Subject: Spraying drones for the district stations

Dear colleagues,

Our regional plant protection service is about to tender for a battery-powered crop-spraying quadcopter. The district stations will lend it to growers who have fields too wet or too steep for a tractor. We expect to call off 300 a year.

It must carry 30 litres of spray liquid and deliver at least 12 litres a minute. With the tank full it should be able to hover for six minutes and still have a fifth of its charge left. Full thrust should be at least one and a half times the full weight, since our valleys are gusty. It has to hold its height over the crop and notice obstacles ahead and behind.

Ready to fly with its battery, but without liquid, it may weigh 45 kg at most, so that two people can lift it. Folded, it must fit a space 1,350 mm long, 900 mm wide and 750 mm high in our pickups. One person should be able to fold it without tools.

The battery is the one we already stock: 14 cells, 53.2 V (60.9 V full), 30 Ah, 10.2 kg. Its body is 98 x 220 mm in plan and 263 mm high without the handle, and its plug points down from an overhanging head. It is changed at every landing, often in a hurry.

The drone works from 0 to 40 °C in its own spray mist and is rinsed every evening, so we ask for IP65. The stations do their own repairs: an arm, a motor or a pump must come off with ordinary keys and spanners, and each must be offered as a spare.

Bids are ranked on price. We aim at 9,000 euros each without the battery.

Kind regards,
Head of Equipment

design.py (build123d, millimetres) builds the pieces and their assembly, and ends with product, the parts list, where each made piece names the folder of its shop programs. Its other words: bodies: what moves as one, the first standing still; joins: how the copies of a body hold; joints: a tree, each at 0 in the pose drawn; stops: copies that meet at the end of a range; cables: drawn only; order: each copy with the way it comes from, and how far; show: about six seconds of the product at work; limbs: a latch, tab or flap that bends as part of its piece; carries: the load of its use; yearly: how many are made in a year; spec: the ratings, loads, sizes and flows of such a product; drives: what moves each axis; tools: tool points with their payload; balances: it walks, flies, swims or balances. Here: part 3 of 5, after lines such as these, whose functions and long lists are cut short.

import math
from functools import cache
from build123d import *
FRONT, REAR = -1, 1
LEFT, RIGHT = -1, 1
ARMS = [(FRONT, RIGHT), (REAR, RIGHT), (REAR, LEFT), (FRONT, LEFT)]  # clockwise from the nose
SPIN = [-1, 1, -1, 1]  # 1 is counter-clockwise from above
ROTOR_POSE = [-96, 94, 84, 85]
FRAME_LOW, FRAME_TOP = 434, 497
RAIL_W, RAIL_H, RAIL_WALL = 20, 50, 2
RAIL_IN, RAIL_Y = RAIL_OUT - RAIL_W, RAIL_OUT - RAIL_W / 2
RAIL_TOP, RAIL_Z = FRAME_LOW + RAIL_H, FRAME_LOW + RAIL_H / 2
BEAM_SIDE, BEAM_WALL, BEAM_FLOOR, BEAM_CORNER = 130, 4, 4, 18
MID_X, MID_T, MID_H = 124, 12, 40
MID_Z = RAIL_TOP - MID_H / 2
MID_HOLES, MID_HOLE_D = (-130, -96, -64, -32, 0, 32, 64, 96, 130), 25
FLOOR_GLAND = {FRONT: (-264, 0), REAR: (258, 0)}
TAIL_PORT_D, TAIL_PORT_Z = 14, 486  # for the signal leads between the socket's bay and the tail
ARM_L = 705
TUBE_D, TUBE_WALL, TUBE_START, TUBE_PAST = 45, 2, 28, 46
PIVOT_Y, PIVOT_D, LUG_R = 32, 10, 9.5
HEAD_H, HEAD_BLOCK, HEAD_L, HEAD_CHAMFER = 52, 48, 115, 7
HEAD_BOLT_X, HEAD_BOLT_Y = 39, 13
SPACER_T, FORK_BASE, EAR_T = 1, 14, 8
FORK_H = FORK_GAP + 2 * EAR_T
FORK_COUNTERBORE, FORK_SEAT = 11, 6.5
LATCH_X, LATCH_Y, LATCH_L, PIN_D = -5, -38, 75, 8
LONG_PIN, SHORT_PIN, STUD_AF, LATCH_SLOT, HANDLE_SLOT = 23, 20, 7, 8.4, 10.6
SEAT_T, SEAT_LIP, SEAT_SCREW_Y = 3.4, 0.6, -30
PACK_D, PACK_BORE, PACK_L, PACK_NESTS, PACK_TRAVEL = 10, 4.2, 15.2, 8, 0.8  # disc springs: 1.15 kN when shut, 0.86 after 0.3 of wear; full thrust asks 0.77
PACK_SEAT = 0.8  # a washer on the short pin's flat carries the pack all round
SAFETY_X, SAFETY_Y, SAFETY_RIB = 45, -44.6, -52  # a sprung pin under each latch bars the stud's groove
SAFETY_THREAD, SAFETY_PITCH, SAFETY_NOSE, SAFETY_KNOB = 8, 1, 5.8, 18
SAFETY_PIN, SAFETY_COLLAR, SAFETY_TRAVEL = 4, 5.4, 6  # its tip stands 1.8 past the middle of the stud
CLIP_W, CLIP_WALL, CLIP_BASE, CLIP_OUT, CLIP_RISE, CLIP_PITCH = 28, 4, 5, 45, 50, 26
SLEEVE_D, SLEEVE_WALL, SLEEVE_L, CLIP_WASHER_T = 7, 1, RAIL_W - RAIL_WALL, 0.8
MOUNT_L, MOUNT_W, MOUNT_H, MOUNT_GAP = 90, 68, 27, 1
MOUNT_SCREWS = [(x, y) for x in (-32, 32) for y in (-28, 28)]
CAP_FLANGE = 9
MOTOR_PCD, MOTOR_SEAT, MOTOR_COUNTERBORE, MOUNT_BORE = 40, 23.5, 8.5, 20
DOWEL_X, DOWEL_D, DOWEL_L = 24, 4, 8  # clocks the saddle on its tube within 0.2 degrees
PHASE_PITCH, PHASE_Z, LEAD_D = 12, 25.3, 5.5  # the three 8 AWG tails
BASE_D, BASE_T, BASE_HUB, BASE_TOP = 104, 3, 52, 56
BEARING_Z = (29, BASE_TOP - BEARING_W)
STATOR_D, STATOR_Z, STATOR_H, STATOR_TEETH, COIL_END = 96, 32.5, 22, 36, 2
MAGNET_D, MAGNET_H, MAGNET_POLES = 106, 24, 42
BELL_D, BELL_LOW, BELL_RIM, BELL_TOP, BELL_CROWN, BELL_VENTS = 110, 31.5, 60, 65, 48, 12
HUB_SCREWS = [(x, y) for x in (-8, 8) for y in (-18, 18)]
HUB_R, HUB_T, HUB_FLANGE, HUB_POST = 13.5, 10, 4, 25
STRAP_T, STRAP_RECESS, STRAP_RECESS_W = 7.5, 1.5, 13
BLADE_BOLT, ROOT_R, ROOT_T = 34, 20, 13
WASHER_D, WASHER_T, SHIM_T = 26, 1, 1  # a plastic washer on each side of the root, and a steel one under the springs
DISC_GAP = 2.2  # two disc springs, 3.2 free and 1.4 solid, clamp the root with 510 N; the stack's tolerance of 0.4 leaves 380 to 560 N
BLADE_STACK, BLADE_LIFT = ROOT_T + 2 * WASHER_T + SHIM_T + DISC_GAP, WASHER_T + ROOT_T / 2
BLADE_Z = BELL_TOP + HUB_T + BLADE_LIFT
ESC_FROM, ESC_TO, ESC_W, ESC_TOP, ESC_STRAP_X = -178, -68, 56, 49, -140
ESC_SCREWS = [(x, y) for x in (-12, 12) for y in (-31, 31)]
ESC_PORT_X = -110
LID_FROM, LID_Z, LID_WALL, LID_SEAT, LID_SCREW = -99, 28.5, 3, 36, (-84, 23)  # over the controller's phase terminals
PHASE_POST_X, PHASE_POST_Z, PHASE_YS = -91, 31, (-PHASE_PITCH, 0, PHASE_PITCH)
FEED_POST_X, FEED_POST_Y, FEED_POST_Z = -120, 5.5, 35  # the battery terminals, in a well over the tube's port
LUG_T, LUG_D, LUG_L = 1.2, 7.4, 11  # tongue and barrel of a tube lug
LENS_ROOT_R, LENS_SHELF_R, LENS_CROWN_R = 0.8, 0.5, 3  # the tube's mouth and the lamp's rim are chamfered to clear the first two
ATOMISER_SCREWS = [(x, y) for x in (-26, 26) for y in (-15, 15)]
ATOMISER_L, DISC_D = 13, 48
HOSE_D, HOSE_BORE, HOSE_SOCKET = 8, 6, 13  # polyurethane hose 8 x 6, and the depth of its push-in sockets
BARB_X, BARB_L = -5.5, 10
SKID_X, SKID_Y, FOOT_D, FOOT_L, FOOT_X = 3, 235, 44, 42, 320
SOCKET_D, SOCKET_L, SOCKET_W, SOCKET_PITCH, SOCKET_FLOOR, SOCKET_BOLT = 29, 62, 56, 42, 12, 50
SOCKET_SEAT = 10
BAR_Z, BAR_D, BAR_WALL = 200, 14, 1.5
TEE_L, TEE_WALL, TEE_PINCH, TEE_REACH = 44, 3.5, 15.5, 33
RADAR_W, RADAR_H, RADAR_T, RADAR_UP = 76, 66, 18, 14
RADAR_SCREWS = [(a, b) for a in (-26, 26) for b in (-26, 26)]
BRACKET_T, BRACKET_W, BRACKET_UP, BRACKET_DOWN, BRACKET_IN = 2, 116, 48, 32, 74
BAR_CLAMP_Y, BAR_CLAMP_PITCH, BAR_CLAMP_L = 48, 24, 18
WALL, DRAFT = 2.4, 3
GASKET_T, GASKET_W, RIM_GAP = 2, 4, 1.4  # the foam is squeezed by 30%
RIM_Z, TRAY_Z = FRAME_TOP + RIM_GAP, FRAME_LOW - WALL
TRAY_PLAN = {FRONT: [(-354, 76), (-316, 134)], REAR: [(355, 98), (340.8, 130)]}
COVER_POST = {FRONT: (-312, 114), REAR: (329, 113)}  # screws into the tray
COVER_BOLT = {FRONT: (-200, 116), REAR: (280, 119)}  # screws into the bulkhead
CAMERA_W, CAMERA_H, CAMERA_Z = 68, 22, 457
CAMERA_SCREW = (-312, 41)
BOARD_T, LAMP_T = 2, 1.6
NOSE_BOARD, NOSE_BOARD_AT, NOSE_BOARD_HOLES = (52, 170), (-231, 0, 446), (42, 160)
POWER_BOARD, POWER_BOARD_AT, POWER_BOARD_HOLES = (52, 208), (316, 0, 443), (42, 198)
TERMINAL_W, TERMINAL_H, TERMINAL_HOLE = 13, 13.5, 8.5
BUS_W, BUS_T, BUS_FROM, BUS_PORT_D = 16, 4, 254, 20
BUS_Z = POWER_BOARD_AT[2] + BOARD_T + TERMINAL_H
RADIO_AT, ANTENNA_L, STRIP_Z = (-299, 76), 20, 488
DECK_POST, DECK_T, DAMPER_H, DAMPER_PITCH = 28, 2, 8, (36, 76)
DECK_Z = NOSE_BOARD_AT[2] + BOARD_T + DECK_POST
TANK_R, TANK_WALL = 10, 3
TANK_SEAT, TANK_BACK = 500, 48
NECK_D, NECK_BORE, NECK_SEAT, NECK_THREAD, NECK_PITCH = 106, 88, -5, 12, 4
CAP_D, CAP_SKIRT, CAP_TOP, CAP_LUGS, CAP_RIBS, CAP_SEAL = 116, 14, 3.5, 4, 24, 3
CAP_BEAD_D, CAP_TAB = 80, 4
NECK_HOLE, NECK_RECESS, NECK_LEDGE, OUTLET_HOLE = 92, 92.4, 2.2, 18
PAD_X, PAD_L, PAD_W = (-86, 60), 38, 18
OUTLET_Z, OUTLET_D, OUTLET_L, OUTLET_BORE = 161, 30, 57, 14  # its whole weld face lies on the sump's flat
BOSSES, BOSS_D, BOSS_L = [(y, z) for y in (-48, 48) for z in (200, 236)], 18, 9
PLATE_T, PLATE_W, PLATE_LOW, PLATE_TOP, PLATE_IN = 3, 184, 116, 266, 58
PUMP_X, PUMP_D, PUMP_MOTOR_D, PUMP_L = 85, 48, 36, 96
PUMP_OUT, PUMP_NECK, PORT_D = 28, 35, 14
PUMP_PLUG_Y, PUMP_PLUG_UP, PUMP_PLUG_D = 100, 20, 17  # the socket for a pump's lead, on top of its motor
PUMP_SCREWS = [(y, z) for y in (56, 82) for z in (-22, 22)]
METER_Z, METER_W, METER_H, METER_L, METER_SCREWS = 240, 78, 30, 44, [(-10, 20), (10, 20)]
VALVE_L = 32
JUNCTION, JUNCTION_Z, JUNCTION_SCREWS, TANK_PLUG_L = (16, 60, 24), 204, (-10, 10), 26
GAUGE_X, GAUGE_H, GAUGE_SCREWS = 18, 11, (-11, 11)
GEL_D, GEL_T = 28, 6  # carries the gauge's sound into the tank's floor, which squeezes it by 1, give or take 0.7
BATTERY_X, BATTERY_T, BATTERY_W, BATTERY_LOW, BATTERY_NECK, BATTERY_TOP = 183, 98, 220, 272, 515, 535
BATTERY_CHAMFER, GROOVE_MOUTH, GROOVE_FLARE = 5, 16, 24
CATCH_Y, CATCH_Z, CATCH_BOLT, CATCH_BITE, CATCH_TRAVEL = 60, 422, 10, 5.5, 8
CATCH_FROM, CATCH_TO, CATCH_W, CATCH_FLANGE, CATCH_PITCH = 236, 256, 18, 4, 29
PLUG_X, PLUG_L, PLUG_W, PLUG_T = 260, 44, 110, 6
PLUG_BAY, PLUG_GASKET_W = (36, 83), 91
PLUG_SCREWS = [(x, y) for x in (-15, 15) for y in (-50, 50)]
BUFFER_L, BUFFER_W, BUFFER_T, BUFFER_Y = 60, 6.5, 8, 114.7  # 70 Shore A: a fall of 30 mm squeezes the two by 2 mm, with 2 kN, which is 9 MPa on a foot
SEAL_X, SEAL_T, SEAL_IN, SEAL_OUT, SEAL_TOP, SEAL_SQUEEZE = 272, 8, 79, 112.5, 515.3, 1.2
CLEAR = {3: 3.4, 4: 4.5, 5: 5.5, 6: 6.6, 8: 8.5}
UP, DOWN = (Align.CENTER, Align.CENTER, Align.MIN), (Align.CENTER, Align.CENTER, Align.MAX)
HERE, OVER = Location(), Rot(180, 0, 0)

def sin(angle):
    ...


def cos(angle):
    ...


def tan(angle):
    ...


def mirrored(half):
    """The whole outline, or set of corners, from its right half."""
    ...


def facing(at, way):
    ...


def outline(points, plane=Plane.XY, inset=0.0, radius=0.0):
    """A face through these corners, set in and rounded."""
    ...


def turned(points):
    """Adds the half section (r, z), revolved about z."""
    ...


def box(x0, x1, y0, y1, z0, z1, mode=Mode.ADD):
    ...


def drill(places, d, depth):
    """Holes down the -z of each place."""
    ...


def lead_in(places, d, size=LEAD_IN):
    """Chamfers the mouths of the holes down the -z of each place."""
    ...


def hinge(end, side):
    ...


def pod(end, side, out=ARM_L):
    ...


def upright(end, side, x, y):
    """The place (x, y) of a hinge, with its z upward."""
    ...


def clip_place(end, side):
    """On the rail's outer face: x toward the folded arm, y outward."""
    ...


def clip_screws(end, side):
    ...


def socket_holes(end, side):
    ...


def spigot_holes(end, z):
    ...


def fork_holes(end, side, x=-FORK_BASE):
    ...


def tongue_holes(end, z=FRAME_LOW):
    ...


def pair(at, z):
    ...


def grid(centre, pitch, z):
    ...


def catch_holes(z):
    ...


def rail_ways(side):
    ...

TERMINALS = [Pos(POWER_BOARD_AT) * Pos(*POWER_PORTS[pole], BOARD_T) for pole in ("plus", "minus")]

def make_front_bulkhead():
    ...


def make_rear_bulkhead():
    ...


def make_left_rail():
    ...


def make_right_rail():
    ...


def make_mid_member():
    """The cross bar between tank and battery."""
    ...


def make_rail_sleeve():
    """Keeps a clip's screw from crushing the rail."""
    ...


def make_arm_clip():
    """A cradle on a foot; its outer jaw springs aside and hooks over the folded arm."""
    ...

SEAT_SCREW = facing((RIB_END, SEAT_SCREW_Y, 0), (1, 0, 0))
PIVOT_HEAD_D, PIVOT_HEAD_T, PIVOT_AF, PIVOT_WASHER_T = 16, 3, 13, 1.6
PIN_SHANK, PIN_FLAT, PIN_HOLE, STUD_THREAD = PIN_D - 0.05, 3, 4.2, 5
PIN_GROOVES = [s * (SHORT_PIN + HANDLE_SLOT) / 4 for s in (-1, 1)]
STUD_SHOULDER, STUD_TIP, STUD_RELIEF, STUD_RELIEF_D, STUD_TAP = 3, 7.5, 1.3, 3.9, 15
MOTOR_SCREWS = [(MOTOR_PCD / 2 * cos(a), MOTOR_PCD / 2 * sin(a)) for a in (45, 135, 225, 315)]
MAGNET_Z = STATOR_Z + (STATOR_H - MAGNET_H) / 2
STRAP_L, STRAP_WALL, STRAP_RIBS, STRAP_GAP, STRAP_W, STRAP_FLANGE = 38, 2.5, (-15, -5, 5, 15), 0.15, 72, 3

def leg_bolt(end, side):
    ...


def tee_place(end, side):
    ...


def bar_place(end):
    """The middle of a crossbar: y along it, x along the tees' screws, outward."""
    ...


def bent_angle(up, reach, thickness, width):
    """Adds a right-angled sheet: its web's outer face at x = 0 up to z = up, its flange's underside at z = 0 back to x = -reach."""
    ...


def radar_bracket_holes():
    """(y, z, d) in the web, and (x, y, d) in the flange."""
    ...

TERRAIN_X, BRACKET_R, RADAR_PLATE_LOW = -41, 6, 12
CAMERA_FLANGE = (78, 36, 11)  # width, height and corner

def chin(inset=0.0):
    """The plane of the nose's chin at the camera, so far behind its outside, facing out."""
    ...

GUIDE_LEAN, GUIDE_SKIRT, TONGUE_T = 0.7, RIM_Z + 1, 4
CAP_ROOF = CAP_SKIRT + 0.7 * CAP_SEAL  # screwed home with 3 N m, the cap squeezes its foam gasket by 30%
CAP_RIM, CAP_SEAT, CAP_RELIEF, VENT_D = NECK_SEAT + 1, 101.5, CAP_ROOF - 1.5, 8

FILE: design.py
def filler_cap(bore):
    """bore: (r, z) from the gasket's seat down to the rim."""
    r, top = CAP_D / 2, CAP_ROOF + CAP_TOP
    with BuildPart() as part:
        turned([(VENT_D / 2, CAP_ROOF), (CAP_SEAT / 2, CAP_ROOF), *bore, (r, CAP_RIM), (r, -1.5), (r - 1.8, -1), (r - 2.2, top - 3.5), (r - 4.5, top - 1),
                (r - 16, top - 1), (r - 18, top), (VENT_D / 2, top)])
        with BuildSketch(Plane.XY.offset(top - 1)), PolarLocations(0, CAP_LUGS, 20):  # finger lugs
            SlotArc(Edge.make_circle(r - 7, start_angle=-12, end_angle=12), 3)
        extrude(amount=7, taper=2)
        with BuildSketch(Plane.XY.offset(-1.6)), PolarLocations(r - 1.9, CAP_RIBS):  # grip ribs
            Rectangle(3, 3)
        extrude(amount=top - 3, taper=1)
        with BuildSketch(Plane.XY.offset(top - 1)):  # a bead round the crown, and spokes between the lugs
            Circle(CAP_BEAD_D / 2 + 2.5)
            Circle(CAP_BEAD_D / 2 - 1, mode=Mode.SUBTRACT)
            with PolarLocations(CAP_BEAD_D / 2, CAP_LUGS, 65):
                Rectangle(12, 2, align=(Align.MIN, Align.CENTER))
        extrude(amount=2, taper=3)
        with BuildSketch(Plane.XY.offset(CAP_RIM)), PolarLocations(r, CAP_LUGS, 37.5):  # tabs on the rim
            RectangleRounded(2 * CAP_TAB, 6, 1.5)
        extrude(amount=2.2, taper=2)
    return part.part


def make_filler_cap():
    return filler_cap([(CAP_SEAT / 2, CAP_RELIEF), (NECK_D / 2, CAP_RELIEF), (NECK_D / 2, CAP_RIM)])


def cap_gasket_face():
    with BuildSketch() as sketch:
        Circle(CAP_SEAT / 2 + 0.4)  # grips its seat
        Circle(NECK_BORE / 2, mode=Mode.SUBTRACT)
    return sketch.sketch


def make_cap_gasket():
    with BuildPart() as part:
        extrude(cap_gasket_face(), CAP_SEAL)
    return part.part


PAD_H = TANK_SEAT - RAIL_TOP


def make_tank_pad():
    with BuildPart() as part:
        with BuildSketch():
            RectangleRounded(PAD_L, PAD_W, 3)
        extrude(amount=PAD_H, taper=3)
        with BuildSketch(), Locations((-9, 0), (9, 0)):
            Circle(4)
        extrude(amount=PAD_H - 5, taper=3, mode=Mode.SUBTRACT)
    return part.part


PUMP_PORT, PORT_RING_AT, PORT_GROOVE, PLUG_THREAD, PLUG_DEPTH = 12.5, 10.5, (10.1, 2.1), 16, 13
PLUG_GROOVE = (21, 1.6)  # both O-rings are squeezed by 20%
PORT_MOUTH = 17  # the countersink that leads a pump's O-ring in
PORT_MOUTHS = [facing((0, side * OUTLET_D / 2, PUMP_X - TANK_BACK), (0, side, 0)) for side in (LEFT, RIGHT)]
BOSS_TOP, BOSS_FOOT, INSERT_D, INSERT_HOLE = 12, 3, 5, 7.5


def make_tank_outlet():
    """Spin-welded onto the sump; the two pumps plug into its sides and the strainer screws into its end.
    Their ports are drilled after welding, from the bosses' faces, so that they meet the pumps on the bracket."""
    with BuildPart() as part:
        bore, pilot = OUTLET_BORE / 2, OUTLET_HOLE / 2 - 0.1
        turned([(bore, -TANK_WALL), (pilot, -TANK_WALL), (pilot, 0), (OUTLET_D / 2, 0), (OUTLET_D / 2, OUTLET_L), (bore, OUTLET_L)])
        drill([Pos(0, 0, OUTLET_L)], PLUG_THREAD, PLUG_DEPTH)
        drill([Pos(0, 0, OUTLET_L)], *PLUG_GROOVE)
        drill(PORT_MOUTHS, PUMP_PORT, OUTLET_D / 2)
        lead_in(PORT_MOUTHS, PUMP_PORT, (PORT_MOUTH - PUMP_PORT) / 2)
    return part.part


def make_tank_boss():
    """Spin-welded onto the tank, for a brass insert."""
    with BuildPart() as part:
        turned([(0, 0), (BOSS_D / 2, 0), (BOSS_D / 2, BOSS_FOOT), (BOSS_TOP / 2, 2 * BOSS_FOOT), (BOSS_TOP / 2, BOSS_L), (0, BOSS_L)])
        drill([Pos(0, 0, BOSS_L)], INSERT_D, INSERT_HOLE)
    return part.part


PLATE_X = TANK_BACK + BOSS_L + PLATE_T


def pump_bracket_holes():
    """(y, z, d) in the web, and (x, y, d) in the flange."""
    web = [(y, z - PLATE_LOW, CLEAR[4]) for y, z in BOSSES] + [(0, OUTLET_Z - PLATE_LOW, OUTLET_D + 2), (22, JUNCTION_Z - PLATE_LOW, 8)]
    web += [(s * y, OUTLET_Z - PLATE_LOW + z, 3) for s in (-1, 1) for y, z in PUMP_SCREWS] + [(y, METER_Z - PLATE_LOW + z, 3) for y, z in METER_SCREWS]
    web += [(y, JUNCTION_Z - PLATE_LOW, CLEAR[3]) for y in JUNCTION_SCREWS]
    return web, [(GAUGE_X - PLATE_X, y, CLEAR[3]) for y in GAUGE_SCREWS]


PLATE_SHOULDER, PLATE_NARROW, PLATE_TONGUE = 75, 116, 44
PLATE_WING = [(PLATE_TONGUE / 2, 18), (PLATE_W / 2, 18), (PLATE_W / 2, PLATE_SHOULDER), (PLATE_NARROW / 2, PLATE_TOP - PLATE_LOW), (PLATE_TONGUE / 2, PLATE_TOP - PLATE_LOW)]


def make_pump_bracket():
    web, flange = pump_bracket_holes()
    high = PLATE_TOP - PLATE_LOW
    with BuildPart() as part:
        bent_angle(high, PLATE_IN, PLATE_T, PLATE_TONGUE)
        for s in (-1, 1):
            extrude(outline([(s * y, z) for y, z in PLATE_WING], Plane.YZ), -PLATE_T)
        for y, z, d in web:
            drill([facing((0, y, z), (1, 0, 0))], d, PLATE_T)
        for x, y, d in flange:
            drill([Pos(x, y, PLATE_T)], d, PLATE_T)
    return part.part


# ---------------------------------------------------------------- bought units

def make_arm_tube():
    """Carbon tube 45 x 41, bought cut, and drilled at both ends in one jig; origin under the rotor."""
    with BuildPart() as part:
        with BuildSketch(Plane.YZ.offset(TUBE_START - ARM_L)):
            Circle(TUBE_D / 2)
            Circle(TUBE_D / 2 - TUBE_WALL, mode=Mode.SUBTRACT)
        extrude(amount=ARM_L - TUBE_START + TUBE_PAST)
        lead_in([facing((TUBE_PAST, 0, 0), (1, 0, 0))], TUBE_D - 2 * TUBE_WALL, LENS_ROOT_R)
        drill([Pos(ESC_PORT_X, 0, TUBE_D / 2), Pos(0, 0, -TUBE_D / 2) * Rot(180, 0, 0)], 20, 8)
        drill([Pos(DOWEL_X, 0, TUBE_D / 2)], DOWEL_D + 0.1, 4)
    return part.part


def drilled_tube(roll):
    """The tube with its two holes for the head's bolts, which lie along the pivot."""
    with BuildPart() as part:
        add(make_arm_tube())
        drill([Rot(roll, 0, 0) * Pos(HEAD_BOLT_X - ARM_L, y, TUBE_D / 2) for y in (-HEAD_BOLT_Y, HEAD_BOLT_Y)], 4.1, TUBE_D)
    return part.part


def make_stator():
    with BuildPart() as part:
        with BuildSketch(Plane.XY.offset(STATOR_Z)):
            Circle(STATOR_D / 2)
            Circle(BASE_HUB / 2, mode=Mode.SUBTRACT)
            with PolarLocations(STATOR_D / 2 - 7, STATOR_TEETH, 5):
                Rectangle(16, 1.2, mode=Mode.SUBTRACT)
        extrude(amount=STATOR_H)
        with BuildSketch(Plane.XY.offset(STATOR_Z - COIL_END)), PolarLocations(STATOR_D / 2 - 7.5, STATOR_TEETH):  # the coils
            Rectangle(12, 4.6)
        extrude(amount=STATOR_H + 2 * COIL_END)
    return part.part


def make_magnet_ring():
    with BuildPart() as part:
        with BuildSketch(Plane.XY.offset(MAGNET_Z)):
            Circle(MAGNET_D / 2)
            Circle(MAGNET_D / 2 - 2, mode=Mode.SUBTRACT)
            with PolarLocations(STATOR_D / 2 + 2, MAGNET_POLES):
                Rectangle(3, 6)
        extrude(amount=MAGNET_H)
    return part.part


def ring(bore, outside, height):
    with BuildPart() as part:
        turned([(bore / 2, 0), (outside / 2, 0), (outside / 2, height), (bore / 2, height)])
    return part.part

def make_blade_spring():
    """DIN 2093 C 25, as it sits in its pair: the bores meet, and each rim is drawn 0.1 into steel washer or strap."""
    bore, outside, t, sunk = 12.2, 25, 0.7, 0.1
    with BuildPart() as part:
        turned([(bore / 2, DISC_GAP / 2), (bore / 2, DISC_GAP / 2 - t), (outside / 2, -sunk), (outside / 2, t - sunk)])
    return part.part


def make_latch_spring():
    """Nests of three disc springs, rim to rim, as they sit in the shut latch."""
    bore, r, nest, gape = PACK_BORE / 2, PACK_D / 2, PACK_L / PACK_NESTS, 0.1

    def notch(mouth, root, z):
        return [(mouth, z - gape), (root, z), (mouth, z + gape)]

    outside = [(r, gape), *(p for k in range(2, PACK_NESTS, 2) for p in notch(r, bore + 0.6, k * nest)), (r, PACK_L - gape)]
    inside = [(bore, 0), *(p for k in range(1, PACK_NESTS, 2) for p in notch(bore, r - 0.6, k * nest)), (bore, PACK_L)]
    with BuildPart() as part:
        turned([(bore + 1, 0), *outside, (bore + 1, PACK_L), *reversed(inside)])
    return part.part


def make_safety_body():
    """The fixed part of an index plunger; its hexagon seats on z = 0, and its spring is inside it."""
    with BuildPart() as part:
        with BuildSketch():
            RegularPolygon(5, 6, major_radius=False)
        extrude(amount=3)
        Cylinder(SAFETY_THREAD / 2, SAFETY_NOSE, align=DOWN)
        drill([Pos(0, 0, 3)], SAFETY_PIN + 0.06, SAFETY_NOSE + 3)
        drill([Pos(0, 0, -SAFETY_NOSE) * OVER], SAFETY_COLLAR + 0.06, SAFETY_TRAVEL + 1)
    return part.part


def make_safety_pin():
    r, knob, tip = SAFETY_PIN / 2, SAFETY_KNOB / 2, -SAFETY_NOSE - SAFETY_TRAVEL
    with BuildPart() as part:
        turned([(0, tip), (r - 0.3, tip), (r, tip + 0.3), (r, 3), (5.5, 3), (5.5, 7), (knob, 10), (knob, 12), (knob - 2, 14), (0, 14)])
        with Locations((0, 0, -SAFETY_NOSE)):
            Cylinder(SAFETY_COLLAR / 2, 1, align=UP)
    return part.part


def make_saddle_dowel():
    """ISO 2338."""
    r = DOWEL_D / 2
    with BuildPart() as part:
        turned([(0, 0), (r - 0.4, 0), (r, 0.4), (r, DOWEL_L - 0.4), (r - 0.4, DOWEL_L), (0, DOWEL_L)])
    return part.part


PHASE_POSTS = [Pos(PHASE_POST_X, y, PHASE_POST_Z) for y in PHASE_YS]
PLUS_POST, MINUS_POST = (Pos(FEED_POST_X, s * FEED_POST_Y, FEED_POST_Z) * OVER for s in (1, -1))
BAY_FROM, BAY_TO, BAY_HALF, BAY_FLOOR, BAY_TOP = LID_FROM + LID_WALL, ESC_TO - LID_WALL, 1.5 * PHASE_PITCH - 0.5, LID_Z - 4, 39
LUG_NECK = 6  # from a phase lug's hole to its barrel


@cache
def controller_body():
    """The controller with its lid on."""
    half = ESC_W / 2
    with BuildPart() as part:
        section = [(half, 17), (half, 37), (half - 11, ESC_TOP), (11 - half, ESC_TOP), (-half, 37), (-half, 17), (-17, 12), (17, 12)]
        extrude(outline(section, Plane.YZ.offset(ESC_FROM)), ESC_TO - ESC_FROM)
        chamfer(part.faces().filter_by(Axis.X).edges().filter_by(lambda e: e.center().Z > 20), 4)
        box(ESC_STRAP_X - STRAP_L / 2, ESC_STRAP_X + STRAP_L / 2, -STRAP_W / 2 + 1, STRAP_W / 2 - 1, STRAP_GAP, 10)
        box(ESC_STRAP_X - STRAP_L / 2, ESC_STRAP_X + STRAP_L / 2, -half, half, 10, 18)
        with Locations((ESC_TO - 46, 0, ESC_TOP)), GridLocations(6, 0, 11, 1):  # cooling fins
            Box(2, 30, 6, align=UP)
        with BuildSketch(Plane.XY.offset(ESC_TOP)), Locations((ESC_FROM + 18, 0)):  # the raised panel
            RectangleRounded(24, 30, 2)
        extrude(amount=2)
        with Locations(Rot(0, 90, 0)):
            Cylinder(TUBE_D / 2, 400, mode=Mode.SUBTRACT)
        drill([Pos(ESC_STRAP_X + x, y, STRAP_GAP) * Rot(180, 0, 0) for x, y in ESC_SCREWS], 3, 8)
        box(BAY_FROM, BAY_TO, -BAY_HALF, BAY_HALF, BAY_FLOOR, BAY_TOP, Mode.SUBTRACT)
        drill([facing((ESC_TO, y, LID_Z), (1, 0, 0)) for y in PHASE_YS], LEAD_D, LID_WALL)
    return part.part


def make_motor_controller():
    """Every power lead ends on a screw terminal, so that motor, controller and arm are changed with a key alone."""
    with BuildPart() as part:
        add(controller_body())
        box(LID_FROM, ESC_TO, -ESC_W, ESC_W, LID_Z, 2 * ESC_TOP, Mode.SUBTRACT)
        box(BAY_FROM + 0.3, PHASE_POST_X + LUG_NECK - 0.5, 0.3 - BAY_HALF, BAY_HALF - 0.3, BAY_FLOOR, PHASE_POST_Z)
        for s in (-1, 1):  # barriers between the phases
            box(BAY_FROM + 0.3, BAY_TO - 0.3, s * PHASE_PITCH / 2 - 0.75, s * PHASE_PITCH / 2 + 0.75, BAY_FLOOR, BAY_TOP - 2)
        box(FEED_POST_X - 6, ESC_PORT_X + 9, -13, 13, 0, FEED_POST_Z, Mode.SUBTRACT)
        box(FEED_POST_X - 6, ESC_PORT_X + 4, -0.5, 0.5, TUBE_D / 2 + 1, FEED_POST_Z)  # and between the poles
        drill(PHASE_POSTS, 4, 7.5)
        drill([PLUS_POST], 5, 7.5)
        drill([MINUS_POST], 4, 7.5)
        drill(pair(LID_SCREW, LID_Z), 3, 8)
    return part.part


def make_terminal_lid():
    """Comes with the controller; its seal closes round the three tails and grips them."""
    with BuildPart() as part:
        add(controller_body())
        box(LID_FROM + 0.3, ESC_TO, -ESC_W, ESC_W, LID_Z, 2 * ESC_TOP, Mode.INTERSECT)
        drill(pair(LID_SCREW, ESC_TOP), CLEAR[3], ESC_TOP - LID_Z)
        drill(pair(LID_SCREW, ESC_TOP), 6.5, ESC_TOP - LID_SEAT)
    return part.part


def tube_lug(d, reach, barrel):
    """Its tongue lies on z = 0 round a screw of that size; the barrel runs up the z of its place."""
    with BuildPart() as part:
        with BuildSketch():
            Circle(d / 2 + 2.2)
            Rectangle(reach, LUG_D - 1, align=(Align.MIN, Align.CENTER))
            Circle(d / 2 + 0.15, mode=Mode.SUBTRACT)
        extrude(amount=LUG_T)
        with Locations(barrel):
            Cylinder(LUG_D / 2, LUG_L, align=UP)
        drill([barrel * Pos(0, 0, LUG_L)], LEAD_D, LUG_L - 3)
    return part.part


def make_phase_lug():
    return tube_lug(4, LUG_NECK + 1, facing((LUG_NECK, 0, LID_Z - PHASE_POST_Z), (1, 0, 0)))


def feed_lug(d):
    """Small enough to be drawn through rail, hinge and arm; plus and minus differ in their screws, so that they cannot be swapped."""
    reach = ESC_PORT_X - FEED_POST_X
    return tube_lug(d, reach, Pos(reach, 0, 0))


def make_arm_lamp():
    r = TUBE_D / 2 - TUBE_WALL - 1.9
    with BuildPart() as part:
        Cylinder(r, LAMP_T, align=DOWN)
        chamfer(part.faces().sort_by(Axis.Z)[-1].edges(), LENS_SHELF_R)
        with PolarLocations(9, 6):
            Box(5, 5, 1.6, align=UP)
    return part.part


def make_atomiser():
    """Motor and feed of a spinning-disc nozzle, drawn upside down; liquid leaves beside the shaft."""
    with BuildPart() as part:
        with BuildSketch():
            RectangleRounded(62, 40, 5)
        extrude(amount=3)
        turned([(0, 0), (15, 0), (15, ATOMISER_L - 4), (11, ATOMISER_L), (0, ATOMISER_L)])
        drill([Pos(x, y, 3) for x, y in ATOMISER_SCREWS], CLEAR[3], 3)
        drill([Pos(0, 0, ATOMISER_L)], 5.1, 10)
        with Locations((BARB_X, 0, 0)):  # the hose's barb
            Cylinder(HOSE_BORE / 2, BARB_L, align=DOWN)
        drill([Pos(BARB_X, 0, ATOMISER_L)], 4, ATOMISER_L + BARB_L)
    return part.part


def make_spray_disc():
    with BuildPart() as part:
        turned([(0, -9.9), (2.5, -9.9), (2.5, 4), (DISC_D / 2 - 6, 4), (DISC_D / 2, 1), (DISC_D / 2, 3), (DISC_D / 2 - 7, 8), (0, 9)])
        with Locations((0, 0, 1.5)), PolarLocations(15, 12):
            Box(12, 1, 3, align=UP)
    return part.part


PUMP_FOOT = PUMP_X - PLATE_X


def pump_socket(side):
    """On the pump's motor, facing up, for the plug of its lead."""
    return facing((0, -side * PUMP_PLUG_UP, PUMP_PLUG_Y), (0, -side, 0))


def pump(side):
    """Left- or right-handed: z runs out from the tank's outlet, the foot is at -x, and the delivery port stands up."""
    start = OUTLET_D / 2 + 1
    with BuildPart() as part:
        r, root, low, high = PUMP_PORT / 2 - 0.1, PORT_GROOVE[0] / 2, PORT_RING_AT - PORT_GROOVE[1] / 2, PORT_RING_AT + PORT_GROOVE[1] / 2
        turned([(0, start - 8.5), (r, start - 8.5), (r, low), (root, low), (root, high), (r, high), (r, start), (PUMP_D / 2 - 2, start),
                (PUMP_D / 2, start + 2), (PUMP_D / 2, start + 26),
                (PUMP_MOTOR_D / 2, start + 30), (PUMP_MOTOR_D / 2, start + PUMP_L - 2), (PUMP_MOTOR_D / 2 - 2, start + PUMP_L), (0, start + PUMP_L)])
        box(-PUMP_FOOT, -12, -12, 12, 50, 90)
        box(-PUMP_FOOT, 5 - PUMP_FOOT, -27, 27, 50, 90)
        port = facing((0, -side * PUMP_NECK, PUMP_OUT), (0, -side, 0))
        with Locations(port):
            Cylinder(PORT_D / 2, PUMP_NECK, align=DOWN)
        drill([Pos(0, 0, start + 19)], 38, 14)
        drill([Pos(0, 0, start + 6)], 7.5, 15)
        drill([Pos(0, 0, start + 40)], 5.1, 22)
        with Locations(pump_socket(side)):
            Cylinder(PUMP_PLUG_D / 2, 8, align=DOWN)
        drill([pump_socket(side)], 12, 9)
        drill([port], HOSE_D, HOSE_SOCKET)
        drill([port], HOSE_BORE, PUMP_NECK - 16)
        drill([facing((-PUMP_FOOT, z, y), (-1, 0, 0)) for y, z in PUMP_SCREWS], CLEAR[3], 5)
    return part.part


def make_impeller():
    start = OUTLET_D / 2 + 1
    with BuildPart() as part:
        turned([(0, start + 16), (17, start + 16), (17, start + 18), (2.5, start + 18), (2.5, start + 39.9), (0, start + 39.9)])
        with Locations((0, 0, start + 7)), PolarLocations(10.5, 6), Locations(Rot(0, 0, 30)):
            Box(11, 1.5, 9, align=UP)
    return part.part


def make_flowmeter():
    """Two channels, which run up through it; its back is at x = 0."""
    with BuildPart() as part:
        with BuildSketch(Plane.YZ):
            RectangleRounded(METER_W, METER_H, 4)
        extrude(amount=PUMP_FOOT + 10)
        with Locations(*pair((PUMP_FOOT, PUMP_OUT), 0)):
            Cylinder(PORT_D / 2, METER_L)
            Cylinder(HOSE_BORE / 2, METER_L, mode=Mode.SUBTRACT)
        drill([p * turn * Pos(0, 0, METER_L / 2) for p in pair((PUMP_FOOT, PUMP_OUT), 0) for turn in (HERE, OVER)], HOSE_D, HOSE_SOCKET)
        box(0, 3, -16, 16, 0, PLATE_TOP - METER_Z - 1)
        drill([facing((3, y, z), (1, 0, 0)) for y, z in METER_SCREWS], CLEAR[3], 3)
    return part.part


def make_drip_valve():
    """Plugs into the flowmeter, and stays shut until its pump runs, or while its hose is off: the tank's level lies above the nozzles."""
    stem, bore, seat = HOSE_D / 2, HOSE_BORE / 2, VALVE_L - HOSE_SOCKET
    with BuildPart() as part:
        turned([(stem, -HOSE_SOCKET), (stem, 1), (9, 1), (9, seat), (PORT_D / 2, seat + 3), (PORT_D / 2, VALVE_L), (stem, VALVE_L), (stem, seat), (bore, seat), (bore, -HOSE_SOCKET)])
    return part.part


def make_junction_box():
    """Shares the tank's one lead among pumps, flowmeter and gauge; its back is at x = 0."""
    with BuildPart() as part:
        with BuildSketch(Plane.YZ):
            RectangleRounded(*JUNCTION[1:], 4)
        extrude(amount=JUNCTION[0])
        drill([facing((JUNCTION[0], 0, 0), (1, 0, 0))], 12, 9)
        drill([facing((0, y, 0), (-1, 0, 0)) for y in JUNCTION_SCREWS], 3, 7)
    return part.part


def make_tank_plug():
    with BuildPart() as part:
        turned([(0, -8), (6, -8), (6, 0), (7.5, 0), (7.5, 9), (6.5, 10), (6.5, TANK_PLUG_L - 8), (4.5, TANK_PLUG_L), (0, TANK_PLUG_L)])
    return part.part


def o_ring(bore, cord):
    with BuildPart() as part:
        Torus((bore + cord) / 2, cord / 2)
    return part.part


def make_level_gauge():
    """Sounds the liquid through the tank's floor."""
    with BuildPart() as part:
        Cylinder(16, GAUGE_H, align=UP)
        drill([Pos(0, y, 0) * Rot(180, 0, 0) for y in GAUGE_SCREWS], 3, 8)
    return part.part


def make_gauge_pad():
    with BuildPart() as part:
        Cylinder(GEL_D / 2, GEL_T, align=UP)
    return part.part


def make_outlet_strainer():
    with BuildPart() as part:
        collar = OUTLET_BORE / 2 - 0.1  # lets nothing pass by the mesh
        turned([(0, -2), (5, -2), (5, -40), (collar, -40), (collar, -36), (6, -36), (6, -12), (8, -12), (8, 0), (12, 0), (12, 3), (0, 3)])
        with BuildSketch(Plane.XY.offset(3)):
            RegularPolygon(8, 6)
        extrude(amount=6)
        with Locations((0, 0, -24)), PolarLocations(0, 2, angular_range=180):
            Box(14, 4, 20, mode=Mode.SUBTRACT)
    return part.part


def make_filler_strainer():
    r = NECK_BORE / 2 - 0.5
    with BuildPart() as part:
        turned([(0, -60), (r - 8, -60), (r, 0), (r + 2.5, 0), (r + 2.5, 1), (r - 1, 1), (r - 9, -59), (0, -59)])
        with Locations((0, 0, -32)), PolarLocations(0, 4, angular_range=180):
            Box(2 * r, 14, 40, mode=Mode.SUBTRACT)
    return part.part


def make_cap_vent():
    with BuildPart() as part:
        r = VENT_D / 2
        turned([(2.4, -CAP_TOP - 3), (r - 0.5, -CAP_TOP - 3), (r + 0.7, -CAP_TOP), (r + 0.2, -CAP_TOP), (r + 0.2, 0), (8, 0), (7, 2), (2.4, 2)])
    return part.part


def battery_plan(grow=0):
    x, y = BATTERY_T / 2, BATTERY_W / 2 + grow
    return mirrored([(BATTERY_X - x, y - 6), (BATTERY_X - x + 6, y), (BATTERY_X + x - 16, y), (BATTERY_X + x, y - 16)])


CATCH_TIP = BATTERY_X + BATTERY_T / 2 - CATCH_BITE


def make_battery_case():
    with BuildPart() as part:
        extrude(outline(battery_plan(), Plane.XY.offset(BATTERY_LOW)), BATTERY_NECK - BATTERY_LOW)
        chamfer(part.faces().sort_by(Axis.Z)[0].edges(), BATTERY_CHAMFER)
        for side in (LEFT, RIGHT):  # the grooves' mouths are flared
            mouth = [(BATTERY_X + s * wide / 2, BATTERY_LOW + z) for s in (1, -1) for wide, z in [(GROOVE_MOUTH, 0), (TONGUE_T, GROOVE_FLARE)][::s]]
            extrude(outline(mouth, Plane.XZ.offset(side * BATTERY_W / 2)), 4, both=True, mode=Mode.SUBTRACT)
        box(CATCH_TIP - 1.5, BATTERY_X + BATTERY_T, CATCH_Y - 7, CATCH_Y + 7, CATCH_Z - CATCH_BOLT / 2 - 0.5, CATCH_Z + 7, Mode.SUBTRACT)  # pocket for the catch
        with Locations(*pair((BATTERY_X, BATTERY_W / 2), BATTERY_LOW)):  # guide grooves, and shallower ones beside them
            Box(TONGUE_T + 0.6, 8, 300, align=UP, mode=Mode.SUBTRACT)
            with Locations((-24, 0, 0), (22, 0, 0)):
                Box(4, 3, 300, align=UP, mode=Mode.SUBTRACT)
        with Locations((BATTERY_X - BATTERY_T / 2, 0, BATTERY_LOW)), GridLocations(0, 28, 1, 7):
            Box(3, 5, 300, align=UP, mode=Mode.SUBTRACT)
    return part.part


PLUG_TOP, PLUG_PLAY = FRAME_TOP + PLUG_T, 4.5  # more than the buffers give: the guides bear the battery, not its socket
BLADE_H, DATA_PIN_H = 17, 7.5
BLADES = [(PLUG_X, t.position.Y) for t in TERMINALS]
DATA_PINS = (-7.5, -2.5, 2.5, 7.5)  # y; they carry the pack's CAN, and are too short to meet unless it is home


def make_battery_head():
    with BuildPart() as part:
        brim = BATTERY_NECK + BUFFER_T
        extrude(outline(battery_plan(8), Plane.XY.offset(brim), radius=3), BATTERY_TOP - brim)
        chamfer(part.faces().sort_by(Axis.Z)[-1].edges(), 2)
        extrude(outline(battery_plan(), Plane.XY.offset(BATTERY_NECK), radius=3), BUFFER_T)
        with Locations(*pair((BATTERY_X, BATTERY_W / 2), BATTERY_NECK)):  # the guide grooves run on to the brim
            Box(TONGUE_T + 0.6, 8, BUFFER_T, align=UP, mode=Mode.SUBTRACT)
        for side in (LEFT, RIGHT):
            box(BATTERY_X - 36, BATTERY_X + 30, side * (BATTERY_W / 2 + 6), side * 130, brim + 3.5, brim + 7, Mode.SUBTRACT)
        nose = mirrored([(BATTERY_X + BATTERY_T / 2, PLUG_W / 2 - 3), (PLUG_X + PLUG_L / 2 - 2, PLUG_W / 2 - 3)])
        extrude(outline(nose, Plane.XY.offset(PLUG_TOP + PLUG_PLAY)), BATTERY_TOP - PLUG_TOP - PLUG_PLAY - 8)  # the plug, with the button and charge lamps on it
        drill([Pos(PLUG_X + x, y, PLUG_TOP + PLUG_PLAY) * OVER for x, y in PLUG_SCREWS], 9, 3)
        with Locations(*((x, y, PLUG_TOP) for x, y in BLADES)):
            Box(26, 3, BLADE_H + PLUG_PLAY, align=UP, mode=Mode.SUBTRACT)
        drill([Pos(PLUG_X, y, PLUG_TOP) * OVER for y in DATA_PINS], 2, DATA_PIN_H + PLUG_PLAY)
        with Locations((PLUG_X, 0, BATTERY_TOP - 8)):
            with Locations((0, 28, 0)):
                Cylinder(6, 1, align=UP)
            with GridLocations(0, 10, 1, 4):
                Cylinder(1.5, 0.6, align=UP)
    return part.part


def make_battery_handle():
    with BuildPart() as part:
        arch = [(112, 0), (104, 5), (62, 24), (-62, 24), (-104, 5), (-112, 0), (-84, 0), (-54, 17), (54, 17), (84, 0)]
        extrude(outline(arch, Plane.YZ), 19, both=True)
        fillet([e for e in part.edges().filter_by(Axis.X) if e.center().Z > 10], 30)
    return part.part


def make_battery_socket():
    with BuildPart() as part:
        with BuildSketch():
            RectangleRounded(PLUG_L, PLUG_W, 4)
        extrude(amount=PLUG_T)
        Box(PLUG_L, PLUG_GASKET_W + 0.4, RIM_GAP, align=UP, mode=Mode.SUBTRACT)  # room for its gasket
        with Locations(*((0, y, 0) for _, y in BLADES)):
            with Locations((0, 0, RIM_GAP)):
                Box(24, 3, PLUG_T + BLADE_H - RIM_GAP, align=UP)
                Box(18, BUS_W + 6, FRAME_TOP + RIM_GAP - BUS_Z + 5, align=DOWN)
            with Locations((BUS_FROM - PLUG_X - 1, 0, BUS_Z - FRAME_TOP)):  # the clip for a bus bar
                Box(PLUG_L, BUS_W + 0.4, BUS_T, align=(Align.MIN, Align.CENTER, Align.MIN), mode=Mode.SUBTRACT)
        with Locations(*((0, y, PLUG_T) for y in DATA_PINS)):
            Cylinder(0.75, DATA_PIN_H, align=UP)
        box(-4, 8, 2.5, 9.5, TAIL_PORT_Z - FRAME_TOP - 4, RIM_GAP)  # the data lead leaves here
        drill([Pos(x, y, PLUG_T) for x, y in PLUG_SCREWS], CLEAR[4], PLUG_T)
    return part.part


CATCH_SHOULDER = CATCH_TO - 4 - CATCH_TRAVEL


def make_catch_housing():
    """A slam latch under the rear bulkhead; its spring is inside it."""
    half = CATCH_BOLT / 2 + 0.1
    with BuildPart() as part:
        box(CATCH_FROM, CATCH_TO, CATCH_Y - CATCH_W / 2, CATCH_Y + CATCH_W / 2, CATCH_Z - CATCH_W / 2, FRAME_LOW)
        with BuildSketch(Plane.XY.offset(FRAME_LOW)), Locations(((CATCH_FROM + CATCH_TO) / 2, CATCH_Y)):
            RectangleRounded(CATCH_TO - CATCH_FROM, CATCH_PITCH + 11, 5)
        extrude(amount=-CATCH_FLANGE)
        box(CATCH_FROM, CATCH_SHOULDER + CATCH_TRAVEL, CATCH_Y - half, CATCH_Y + half, CATCH_Z - half, CATCH_Z + half, Mode.SUBTRACT)
        drill([facing((CATCH_TO, CATCH_Y, CATCH_Z), (1, 0, 0))], 5.2, CATCH_TO - CATCH_FROM)
        drill(catch_holes(FRAME_LOW - CATCH_FLANGE), CLEAR[4], CATCH_FLANGE)
    return part.part


def make_catch_bolt():
    """The falling battery pushes its bevel aside; its knob draws it back."""
    half = CATCH_BOLT / 2
    nose = [(CATCH_TIP, -half), (CATCH_SHOULDER, -half), (CATCH_SHOULDER, half), (CATCH_TIP + 6.5, half), (CATCH_TIP, 1 - half)]
    knob = [(CATCH_SHOULDER, 0), (CATCH_SHOULDER, 2.5), (CATCH_TO, 2.5), (CATCH_TO, 4.5), (CATCH_TO + 5, 4.5), (CATCH_TO + 6, 8), (CATCH_TO + 10, 8), (CATCH_TO + 11, 0)]
    middle = Plane((0, CATCH_Y, CATCH_Z), (1, 0, 0), (0, -1, 0))
    with BuildPart() as part:
        extrude(outline(nose, middle), half, both=True)
        revolve(outline(knob, middle), Axis(middle.origin, (1, 0, 0)))
    return part.part


def make_battery_terminal():
    with BuildPart() as part:
        Box(TERMINAL_W, TERMINAL_W, TERMINAL_H, align=UP)
        Cylinder(TERMINAL_HOLE / 2 - 0.1, BOARD_T + 1, align=DOWN)
        drill([Pos(0, 0, TERMINAL_H)], 8, 11)
    return part.part


def make_radar():
    """Its back is at z = 0."""
    with BuildPart() as part:
        with BuildSketch():
            RectangleRounded(RADAR_H, RADAR_W, 6)
        extrude(amount=8)
        with BuildSketch():
            RectangleRounded(RADAR_H - 4, RADAR_W - 14, 6)
        extrude(amount=RADAR_T)
        fillet(part.faces().sort_by(Axis.Z)[-1].edges(), 3)
        drill([Pos(x, y, 0) * Rot(180, 0, 0) for x, y in RADAR_SCREWS], 3, 7)
    return part.part


def make_camera():
    """A camera between two lamps, whose face lies in the chin."""
    face = chin(-1)
    with BuildPart() as part:
        with BuildSketch(Plane.YZ.offset(-360)), Locations((0, CAMERA_Z)):
            RectangleRounded(CAMERA_W, CAMERA_H, 8)
        extrude(amount=54)
        split(bisect_by=face, keep=Keep.BOTTOM)
        with Locations(face):
            Cylinder(6, 2, align=UP)
            with Locations((-22, 0), (22, 0)):
                Cylinder(8, 1.5, align=DOWN, mode=Mode.SUBTRACT)
        with BuildSketch(chin(WALL + RIM_GAP)):
            RectangleRounded(*CAMERA_FLANGE)
        extrude(amount=-2)
        low = CAMERA_Z - CAMERA_H / 2
        box(CAMERA_SCREW[0] - 6, CAMERA_SCREW[0] + 6, -CAMERA_SCREW[1] - 5, CAMERA_SCREW[1] + 5, low, low + 3)
        drill(pair(CAMERA_SCREW, low + 3), 3.2, 3)
    return part.part


def module(x, y, z):
    """A potted electronics module, standing on z = 0."""
    with BuildPart() as part:
        with BuildSketch():
            RectangleRounded(x, y, 4)
        extrude(amount=z)
        chamfer(part.faces().sort_by(Axis.Z)[-1].edges(), 1.5)
    return part.part


def make_flight_controller():
    with BuildPart() as part:
        add(module(46, 66, 22))
        with BuildSketch():
            RectangleRounded(46, 86, 4)
        extrude(amount=2)
        drill(grid((0, 0), DAMPER_PITCH, 2), CLEAR[3], 2)
        with Locations((-23, 0, 11)), GridLocations(0, 14, 1, 4):  # its sockets
            Box(6, 10, 5, mode=Mode.SUBTRACT)
    return part.part


def make_damper():
    with BuildPart() as part:
        Cylinder(4, DAMPER_H, align=UP)
        drill([Pos(0, 0, DAMPER_H), Rot(180, 0, 0)], 3, 3.5)
    return part.part


def make_antenna():
    with BuildPart() as part:
        Cylinder(8, ANTENNA_L, align=DOWN)
    return part.part


def standoff(length):
    """Hexagon, M3 male below and female above."""
    with BuildPart() as part:
        with BuildSketch():
            RegularPolygon(5.5 / math.sqrt(3), 6)
        extrude(amount=length)
        Cylinder(1.5, 6 if length > 10 else 4, align=DOWN)
        drill([Pos(0, 0, length)], 3, 6)
    return part.part


def grommet(hole, wall, bore):
    """Its flange lies on z = 0, and its barb behind the wall; both lips are eased."""
    r, way = hole / 2, bore / 2
    with BuildPart() as part:
        turned([(way, 0.3), (way + 1, 1.5), (r + 2, 1.5), (r + 2, 0), (r, 0), (r, -wall), (r + 0.7, -wall), (r - 0.3, -wall - 1.5), (way + 0.6, -wall - 1.5), (way, -wall - 0.3)])
    return part.part


def sleeve_bush(hole, length, wall):
    """Keeps the harness from chafing in a bore."""
    r = hole / 2
    with BuildPart() as part:
        turned([(r - wall, 0), (r - 0.3, 1.5), (r + 1.5, 1.5), (r + 1.5, 0), (r + 0.3, 0), (r + 0.3, 1 - length), (r, -length), (r - 0.5, -length), (r - wall, 1 - length)])
    return part.part


def make_nose_vent():
    """Lets the barometers breathe."""
    with BuildPart() as part:
        with BuildSketch():
            RegularPolygon(16 / math.sqrt(3), 6)
        extrude(amount=5)
        Cylinder(6, 6, align=DOWN)
        drill([Pos(0, 0, 3.5)], 6, 10)
    return part.part


def strip_place(side):
    """On the inside of the nose tray's slanted wall, facing in."""
    a, b = (Vector(x, side * y, STRIP_Z) for x, y in TRAY_PLAN[FRONT])
    inward = (b - a).cross(Vector(0, 0, side)).normalized()
    return Plane((a + b) / 2 + inward * (WALL / cos(DRAFT) + (FRAME_TOP - STRIP_Z) * tan(DRAFT)), b - a, inward * cos(DRAFT) + Vector(0, 0, sin(DRAFT))).location


def make_radio_antenna():
    with BuildPart() as part:
        Box(44, 10, 1, align=UP)
    return part.part


def make_gland():
    with BuildPart() as part:
        turned([(3.25, -8), (6, -8), (6, 5.5), (8.3, 5.5), (8.3, 17), (6, 22), (3.25, 22)])
        with BuildSketch():
            RegularPolygon(15 / math.sqrt(3), 6)
            Circle(3.25, mode=Mode.SUBTRACT)
        extrude(amount=3.5)
    return part.part


@cache
def screw(kind, d, length):
    """ISO 4762 "cap", ISO 7380 "button" or a "tapping" pan head; the head bears on z = 0."""
    r, head, high = d / 2, *{"cap": {3: (5.5, 3), 4: (7, 4), 5: (8.5, 5), 6: (10, 6), 8: (13, 8)}, "button": {3: (5.7, 1.65), 4: (7.6, 2.2), 5: (9.5, 2.75), 6: (10.5, 3.3)},
                             "tapping": {2.9: (5.5, 2.4)}}[kind][d]
    crown = [(head / 2, high - d / 12), (head / 2 - d / 12, high)] if kind == "cap" else [(head / 2, high * 0.15), (head * 0.42, high * 0.6), (head * 0.27, high)]
    tip = (0.3, 0.8 * d) if kind == "tapping" else (r - 0.1 * d, 0.1 * d)
    with BuildPart() as part:
        turned([(0, -length), (tip[0], -length), (r, tip[1] - length), (r, 0), (head / 2, 0), *crown, (0, high)])
        with BuildSketch(Plane.XY.offset(high)):
            RegularPolygon(d * (0.47 if kind == "cap" else 0.36), 6)
        extrude(amount=-0.55 * high, mode=Mode.SUBTRACT)
    return part.part


def make_lock_nut():
    """ISO 10511 M4."""
    with BuildPart() as part:
        with BuildSketch():
            RegularPolygon(7 / math.sqrt(3), 6)
        extrude(amount=3.2)
        Cylinder(3.2, 5, align=UP)
        drill([Pos(0, 0, 5)], 4, 5)
    return part.part


def make_insert():
    with BuildPart() as part:
        turned([(2, 0), (2.5, 0), (2.5, -6), (2, -6)])
    return part.part


# ---------------------------------------------------------------- where every copy stands; lists run arm by arm

ENDS, SIDES = (FRONT, REAR), (LEFT, RIGHT)
HINGES = [hinge(*arm) for arm in ARMS]
PIVOTS = [upright(*arm, 0, PIVOT_Y) for arm in ARMS]
PODS = [pod(*arm) for arm in ARMS]
SPRAY_PODS = [pod(*arm) * OVER * Pos(0, 0, MOUNT_H) for arm in ARMS if arm[0] == REAR]
ROTORS = [p * Rot(0, 0, angle) for p, angle in zip(PODS, ROTOR_POSE)]
BLADE_SEATS = [[r * Rot(0, 0, a) * Pos(BLADE_BOLT, 0, BLADE_Z) for a in (0, 180)] for r in ROTORS]
BLADE_PLACES = [p for both in BLADE_SEATS for p in both]
CW_SEATS, CCW_SEATS = ([p for both, spin in zip(BLADE_SEATS, SPIN) if spin == hand for p in both] for hand in (-1, 1))
HANDLES = [h * Pos(LATCH_X + LATCH_L, LATCH_Y, 0) for h in HINGES]
TEES = [tee_place(*arm) for arm in ARMS]
LEG_BOLTS = [leg_bolt(*arm) for arm in ARMS]
BRACKETS = [bar_place(end) * Pos(BAR_D / 2 + BRACKET_T, 0, -BRACKET_DOWN) for end in ENDS]
RADARS = [*(b * Pos(0, 0, BRACKET_DOWN + RADAR_UP) * Rot(0, 90, 0) for b in BRACKETS), BRACKETS[0] * Pos(TERRAIN_X, 0, 0) * OVER]
PUMPS = [Plane((PUMP_X, 0, OUTLET_Z), (1, 0, 0), (0, side, 0)).location for side in SIDES]
OUTLET = Pos(TANK_BACK, 0, OUTLET_Z) * Rot(0, 90, 0)
BOSS_PLACES = [Pos(TANK_BACK, y, z) * Rot(0, 90, 0) for y, z in BOSSES]
CONTROLLER_Z, VALVE_Z = DECK_Z + DECK_T + DAMPER_H, METER_Z + METER_L / 2

AT = {
    "Hinge spacer": [p * Pos(0, 0, z) for p in PIVOTS for z in (-HEAD_H / 2 - SPACER_T, HEAD_H / 2)],
    "Pivot bolt": [p * Pos(0, 0, FORK_H / 2) for p in PIVOTS],
    "Pivot washer": [p * OVER * Pos(0, 0, FORK_H / 2) for p in PIVOTS],
    "Pivot screw": [p * OVER * Pos(0, 0, FORK_H / 2 + PIVOT_WASHER_T) for p in PIVOTS],
    "Fork screw": [p for arm in ARMS for p in fork_holes(*arm, -FORK_SEAT)],
    "Cable bush": [*(h * Rot(0, 90, 0) for h in HINGES), *(facing((MID_X - MID_T / 2, side * max(MID_HOLES), MID_Z), (-1, 0, 0)) for side in SIDES)],
    "Head bolt": [upright(*arm, HEAD_BOLT_X, y) * Pos(0, 0, HEAD_H / 2) for arm in ARMS for y in (-HEAD_BOLT_Y, HEAD_BOLT_Y)],
    "Head nut": [upright(*arm, HEAD_BOLT_X, y) * OVER * Pos(0, 0, HEAD_H / 2) for arm in ARMS for y in (-HEAD_BOLT_Y, HEAD_BOLT_Y)],
    "Long pin": [h * Pos(LATCH_X, LATCH_Y, 0) for h in HINGES],
    "Latch stud": [h * Pos(LATCH_X + STUD_SHOULDER, LATCH_Y, 0) * Rot(0, 90, 90) for h in HINGES],
    "Latch washer": [h * Pos(PIN_FLAT, 0, 0) * Rot(0, 90, 0) for h in HANDLES],
    "Latch spring": [h * Pos(PIN_FLAT + PACK_SEAT, 0, 0) * Rot(0, 90, 0) for h in HANDLES],
    "Latch screw": [h * Pos(PIN_FLAT + PACK_SEAT + PACK_L, 0, 0) * Rot(0, 90, 0) for h in HANDLES],
    "Safety body": [upright(*arm, SAFETY_X, SAFETY_Y) * OVER * Pos(0, 0, SHORT_PIN / 2) for arm in ARMS],
    "Latch O-ring": [h * Pos(0, 0, z) for h in HANDLES for z in PIN_GROOVES],
    "Seat screw": [h * SEAT_SCREW * Pos(0, 0, SEAT_T + SEAT_LIP) for h in HINGES],
    "Head bush": [h * Pos(TUBE_START, 0, 0) * Rot(0, 90, 0) for h in HINGES],
    "Clamp screw": [p * OVER * Pos(x, y, CAP_FLANGE) for p in PODS for x, y in MOUNT_SCREWS],
    "Motor screw": [p * Pos(x, y, MOTOR_SEAT) * OVER for p in PODS for x, y in MOTOR_SCREWS],
    "Bearing": [p * Pos(0, 0, z) for p in PODS for z in BEARING_Z],
    "Shaft screw": [p * Pos(0, 0, BEARING_Z[0] - 1) * OVER for p in PODS],
    "Hub screw": [r * Pos(x, y, BELL_TOP + HUB_FLANGE) for r in ROTORS for x, y in HUB_SCREWS],

    "Blade washer": [p * Pos(0, 0, z) for p in BLADE_PLACES for z in (-BLADE_LIFT, ROOT_T / 2)],
    "Blade spring": [p * Pos(0, 0, BLADE_LIFT + SHIM_T) * turn for p in BLADE_PLACES for turn in (HERE, Pos(0, 0, DISC_GAP) * OVER)],
    "Blade bolt": [p * Pos(0, 0, BLADE_STACK - BLADE_LIFT + STRAP_T - STRAP_RECESS) for p in BLADE_PLACES],
    "Strap screw": [p * Pos(ESC_STRAP_X + x, y, -STRAP_GAP - STRAP_FLANGE) * OVER for p in PODS for x, y in ESC_SCREWS],
    "Phase lug": [p * post for p in PODS for post in PHASE_POSTS],
    "Phase screw": [p * post * Pos(0, 0, LUG_T) for p in PODS for post in PHASE_POSTS],
    "Lid screw": [p * place for p in PODS for place in pair(LID_SCREW, LID_SEAT)],
    "Plus screw": [p * PLUS_POST * Pos(0, 0, LUG_T) for p in PODS],
    "Minus screw": [p * MINUS_POST * Pos(0, 0, LUG_T) for p in PODS],
    "Lamp lens": [p * Pos(TUBE_PAST, 0, 0) * Rot(0, 90, 0) for p in PODS],
    "Atomiser screw": [p * Pos(x, y, 3) for p in SPRAY_PODS for x, y in ATOMISER_SCREWS],
    "Rail screw": [*spigot_holes(FRONT, FRAME_LOW), *spigot_holes(REAR, FRAME_LOW), *spigot_holes(FRONT, RAIL_TOP)],
    "Guide screw": spigot_holes(REAR, RAIL_TOP + WALL),
    "Rail grommet": [p for side in SIDES for p in rail_ways(side)],
    "Rail sleeve": [p * Pos(0, 0, -CLIP_BASE) * OVER for side in SIDES for end in ENDS for p in clip_screws(end, side)],
    "Clip washer": [p for side in SIDES for end in ENDS for p in clip_screws(end, side)],
    "Mid screw": [p * Pos(0, 0, CLIP_WASHER_T) for side in SIDES for p in clip_screws(FRONT, side)],
    "Clip screw": [p * Pos(0, 0, CLIP_WASHER_T) for side in SIDES for p in clip_screws(REAR, side)],
    "Clip nut": [p * Pos(0, 0, -CLIP_BASE - RAIL_W) * OVER for side in SIDES for p in clip_screws(REAR, side)],
    "Socket screw": [p * Pos(0, 0, SOCKET_SEAT) for arm in ARMS for p in socket_holes(*arm)],
    "Leg bolt": [p * Pos(0, 0, SOCKET_D / 2) for p in LEG_BOLTS],
    "Leg nut": [p * OVER * Pos(0, 0, SOCKET_D / 2) for p in LEG_BOLTS],
    "Tee screw": [t * Pos(TEE_REACH, 0, 0) * Rot(90 * e * s, 0, 0) * Pos(0, 0, BAR_D / 2 + TEE_WALL) for t, (e, s) in zip(TEES, ARMS)],
    "Pinch screw": [t * facing((TEE_PINCH, BAR_D / 2 + TEE_WALL, 0), (0, 1, 0)) for t in TEES],
    "Tee nut": [t * Pos(TEE_REACH, 0, 0) * Rot(-90 * e * s, 0, 0) * Pos(0, 0, BAR_D / 2 + TEE_WALL) for t, (e, s) in zip(TEES, ARMS)],
    "Foot": [Pos(SKID_X + x, side * SKID_Y, FOOT_D / 2) * Rot(0, 90, 0) for side in SIDES for x in (-FOOT_X, FOOT_X)],
    "Bar clamp": [bar_place(end) * Pos(0, y, 0) for end in ENDS for y in (-BAR_CLAMP_Y, BAR_CLAMP_Y)],
    "Bracket screw": [b * Pos(0, y, z) * Rot(0, 90, 0) for b in BRACKETS for y, z, d in radar_bracket_holes()[0] if d == CLEAR[4]],
    "Radar screw": [r * Pos(x, y, -BRACKET_T) * OVER for r in RADARS for x, y in RADAR_SCREWS],
    "Tray screw": [p for end in ENDS for p in tongue_holes(end, TRAY_Z)],
    "Sealing washer": [p for end in ENDS for at in (COVER_BOLT, COVER_POST) for p in pair(at[end], RIM_Z + 1)],
    "Cover screw": [p for end in ENDS for p in pair(COVER_BOLT[end], RIM_Z + 1.5)],
    "Post screw": [p for end in ENDS for p in pair(COVER_POST[end], RIM_Z + 1.5)],
    "Camera screw": pair(CAMERA_SCREW, CAMERA_Z - CAMERA_H / 2 + 3),
    "Board screw": grid(POWER_BOARD_AT, POWER_BOARD_HOLES, POWER_BOARD_AT[2] + BOARD_T),
    "Board standoff": grid(NOSE_BOARD_AT, NOSE_BOARD_HOLES, FRAME_LOW + BEAM_FLOOR),
    "Deck standoff": grid(NOSE_BOARD_AT, NOSE_BOARD_HOLES, NOSE_BOARD_AT[2] + BOARD_T),
    "Deck screw": grid(NOSE_BOARD_AT, NOSE_BOARD_HOLES, DECK_Z + DECK_T),
    "Damper": grid(NOSE_BOARD_AT, DAMPER_PITCH, DECK_Z + DECK_T),
    "Damper screw": [*(p * OVER for p in grid(NOSE_BOARD_AT, DAMPER_PITCH, DECK_Z)), *grid(NOSE_BOARD_AT, DAMPER_PITCH, CONTROLLER_Z + 2)],
    "Gland": [Pos(*FLOOR_GLAND[end], FRAME_LOW) * OVER for end in ENDS],
    "Plug screw": [Pos(PLUG_X + x, y, PLUG_TOP) for x, y in PLUG_SCREWS],
    "Terminal screw": [t * Pos(0, 0, TERMINAL_H + BUS_T) for t in TERMINALS],
    "Catch screw": catch_holes(FRAME_LOW - CATCH_FLANGE),
    "Tank pad": [Pos(x, side * RAIL_Y, RAIL_TOP) for side in SIDES for x in PAD_X],
    "Boss screw": [p * Pos(0, 0, BOSS_L + PLATE_T) for p in BOSS_PLACES],
    "Pump screw": [facing((PLATE_X + 5, s * y, OUTLET_Z + z), (1, 0, 0)) for s in SIDES for y, z in PUMP_SCREWS],
    "Sensor screw": [*(facing((PLATE_X - PLATE_T, y, JUNCTION_Z), (-1, 0, 0)) for y in JUNCTION_SCREWS), *(Pos(GAUGE_X, y, PLATE_LOW) * OVER for y in GAUGE_SCREWS)],
    "Meter screw": [facing((PLATE_X + 3, y, METER_Z + z), (1, 0, 0)) for y, z in METER_SCREWS],
    "Cable seal": [Plane((SEAL_X, 0, 0), (0, side, 0), (side, 0, 0)).location for side in SIDES],
}


def copies(places, shape):
    return [place * shape for place in places]


if __name__ == "__main__":
    assembly = Compound(children=[
        HERE * make_front_bulkhead(),  # Front bulkhead-1
        HERE * make_rear_bulkhead(),  # Rear bulkhead-1
        HERE * make_left_rail(),  # Left rail-1
        HERE * make_right_rail(),  # Right rail-1
        HERE * make_mid_member(),  # Mid member-1
        *copies(AT["Rail screw"], screw("button", 5, 12)),  # Rail screw
        *copies([clip_place(*arm) for arm in ARMS], make_arm_clip()),  # Arm clip
        *copies(AT["Rail sleeve"], make_rail_sleeve()),  # Rail sleeve
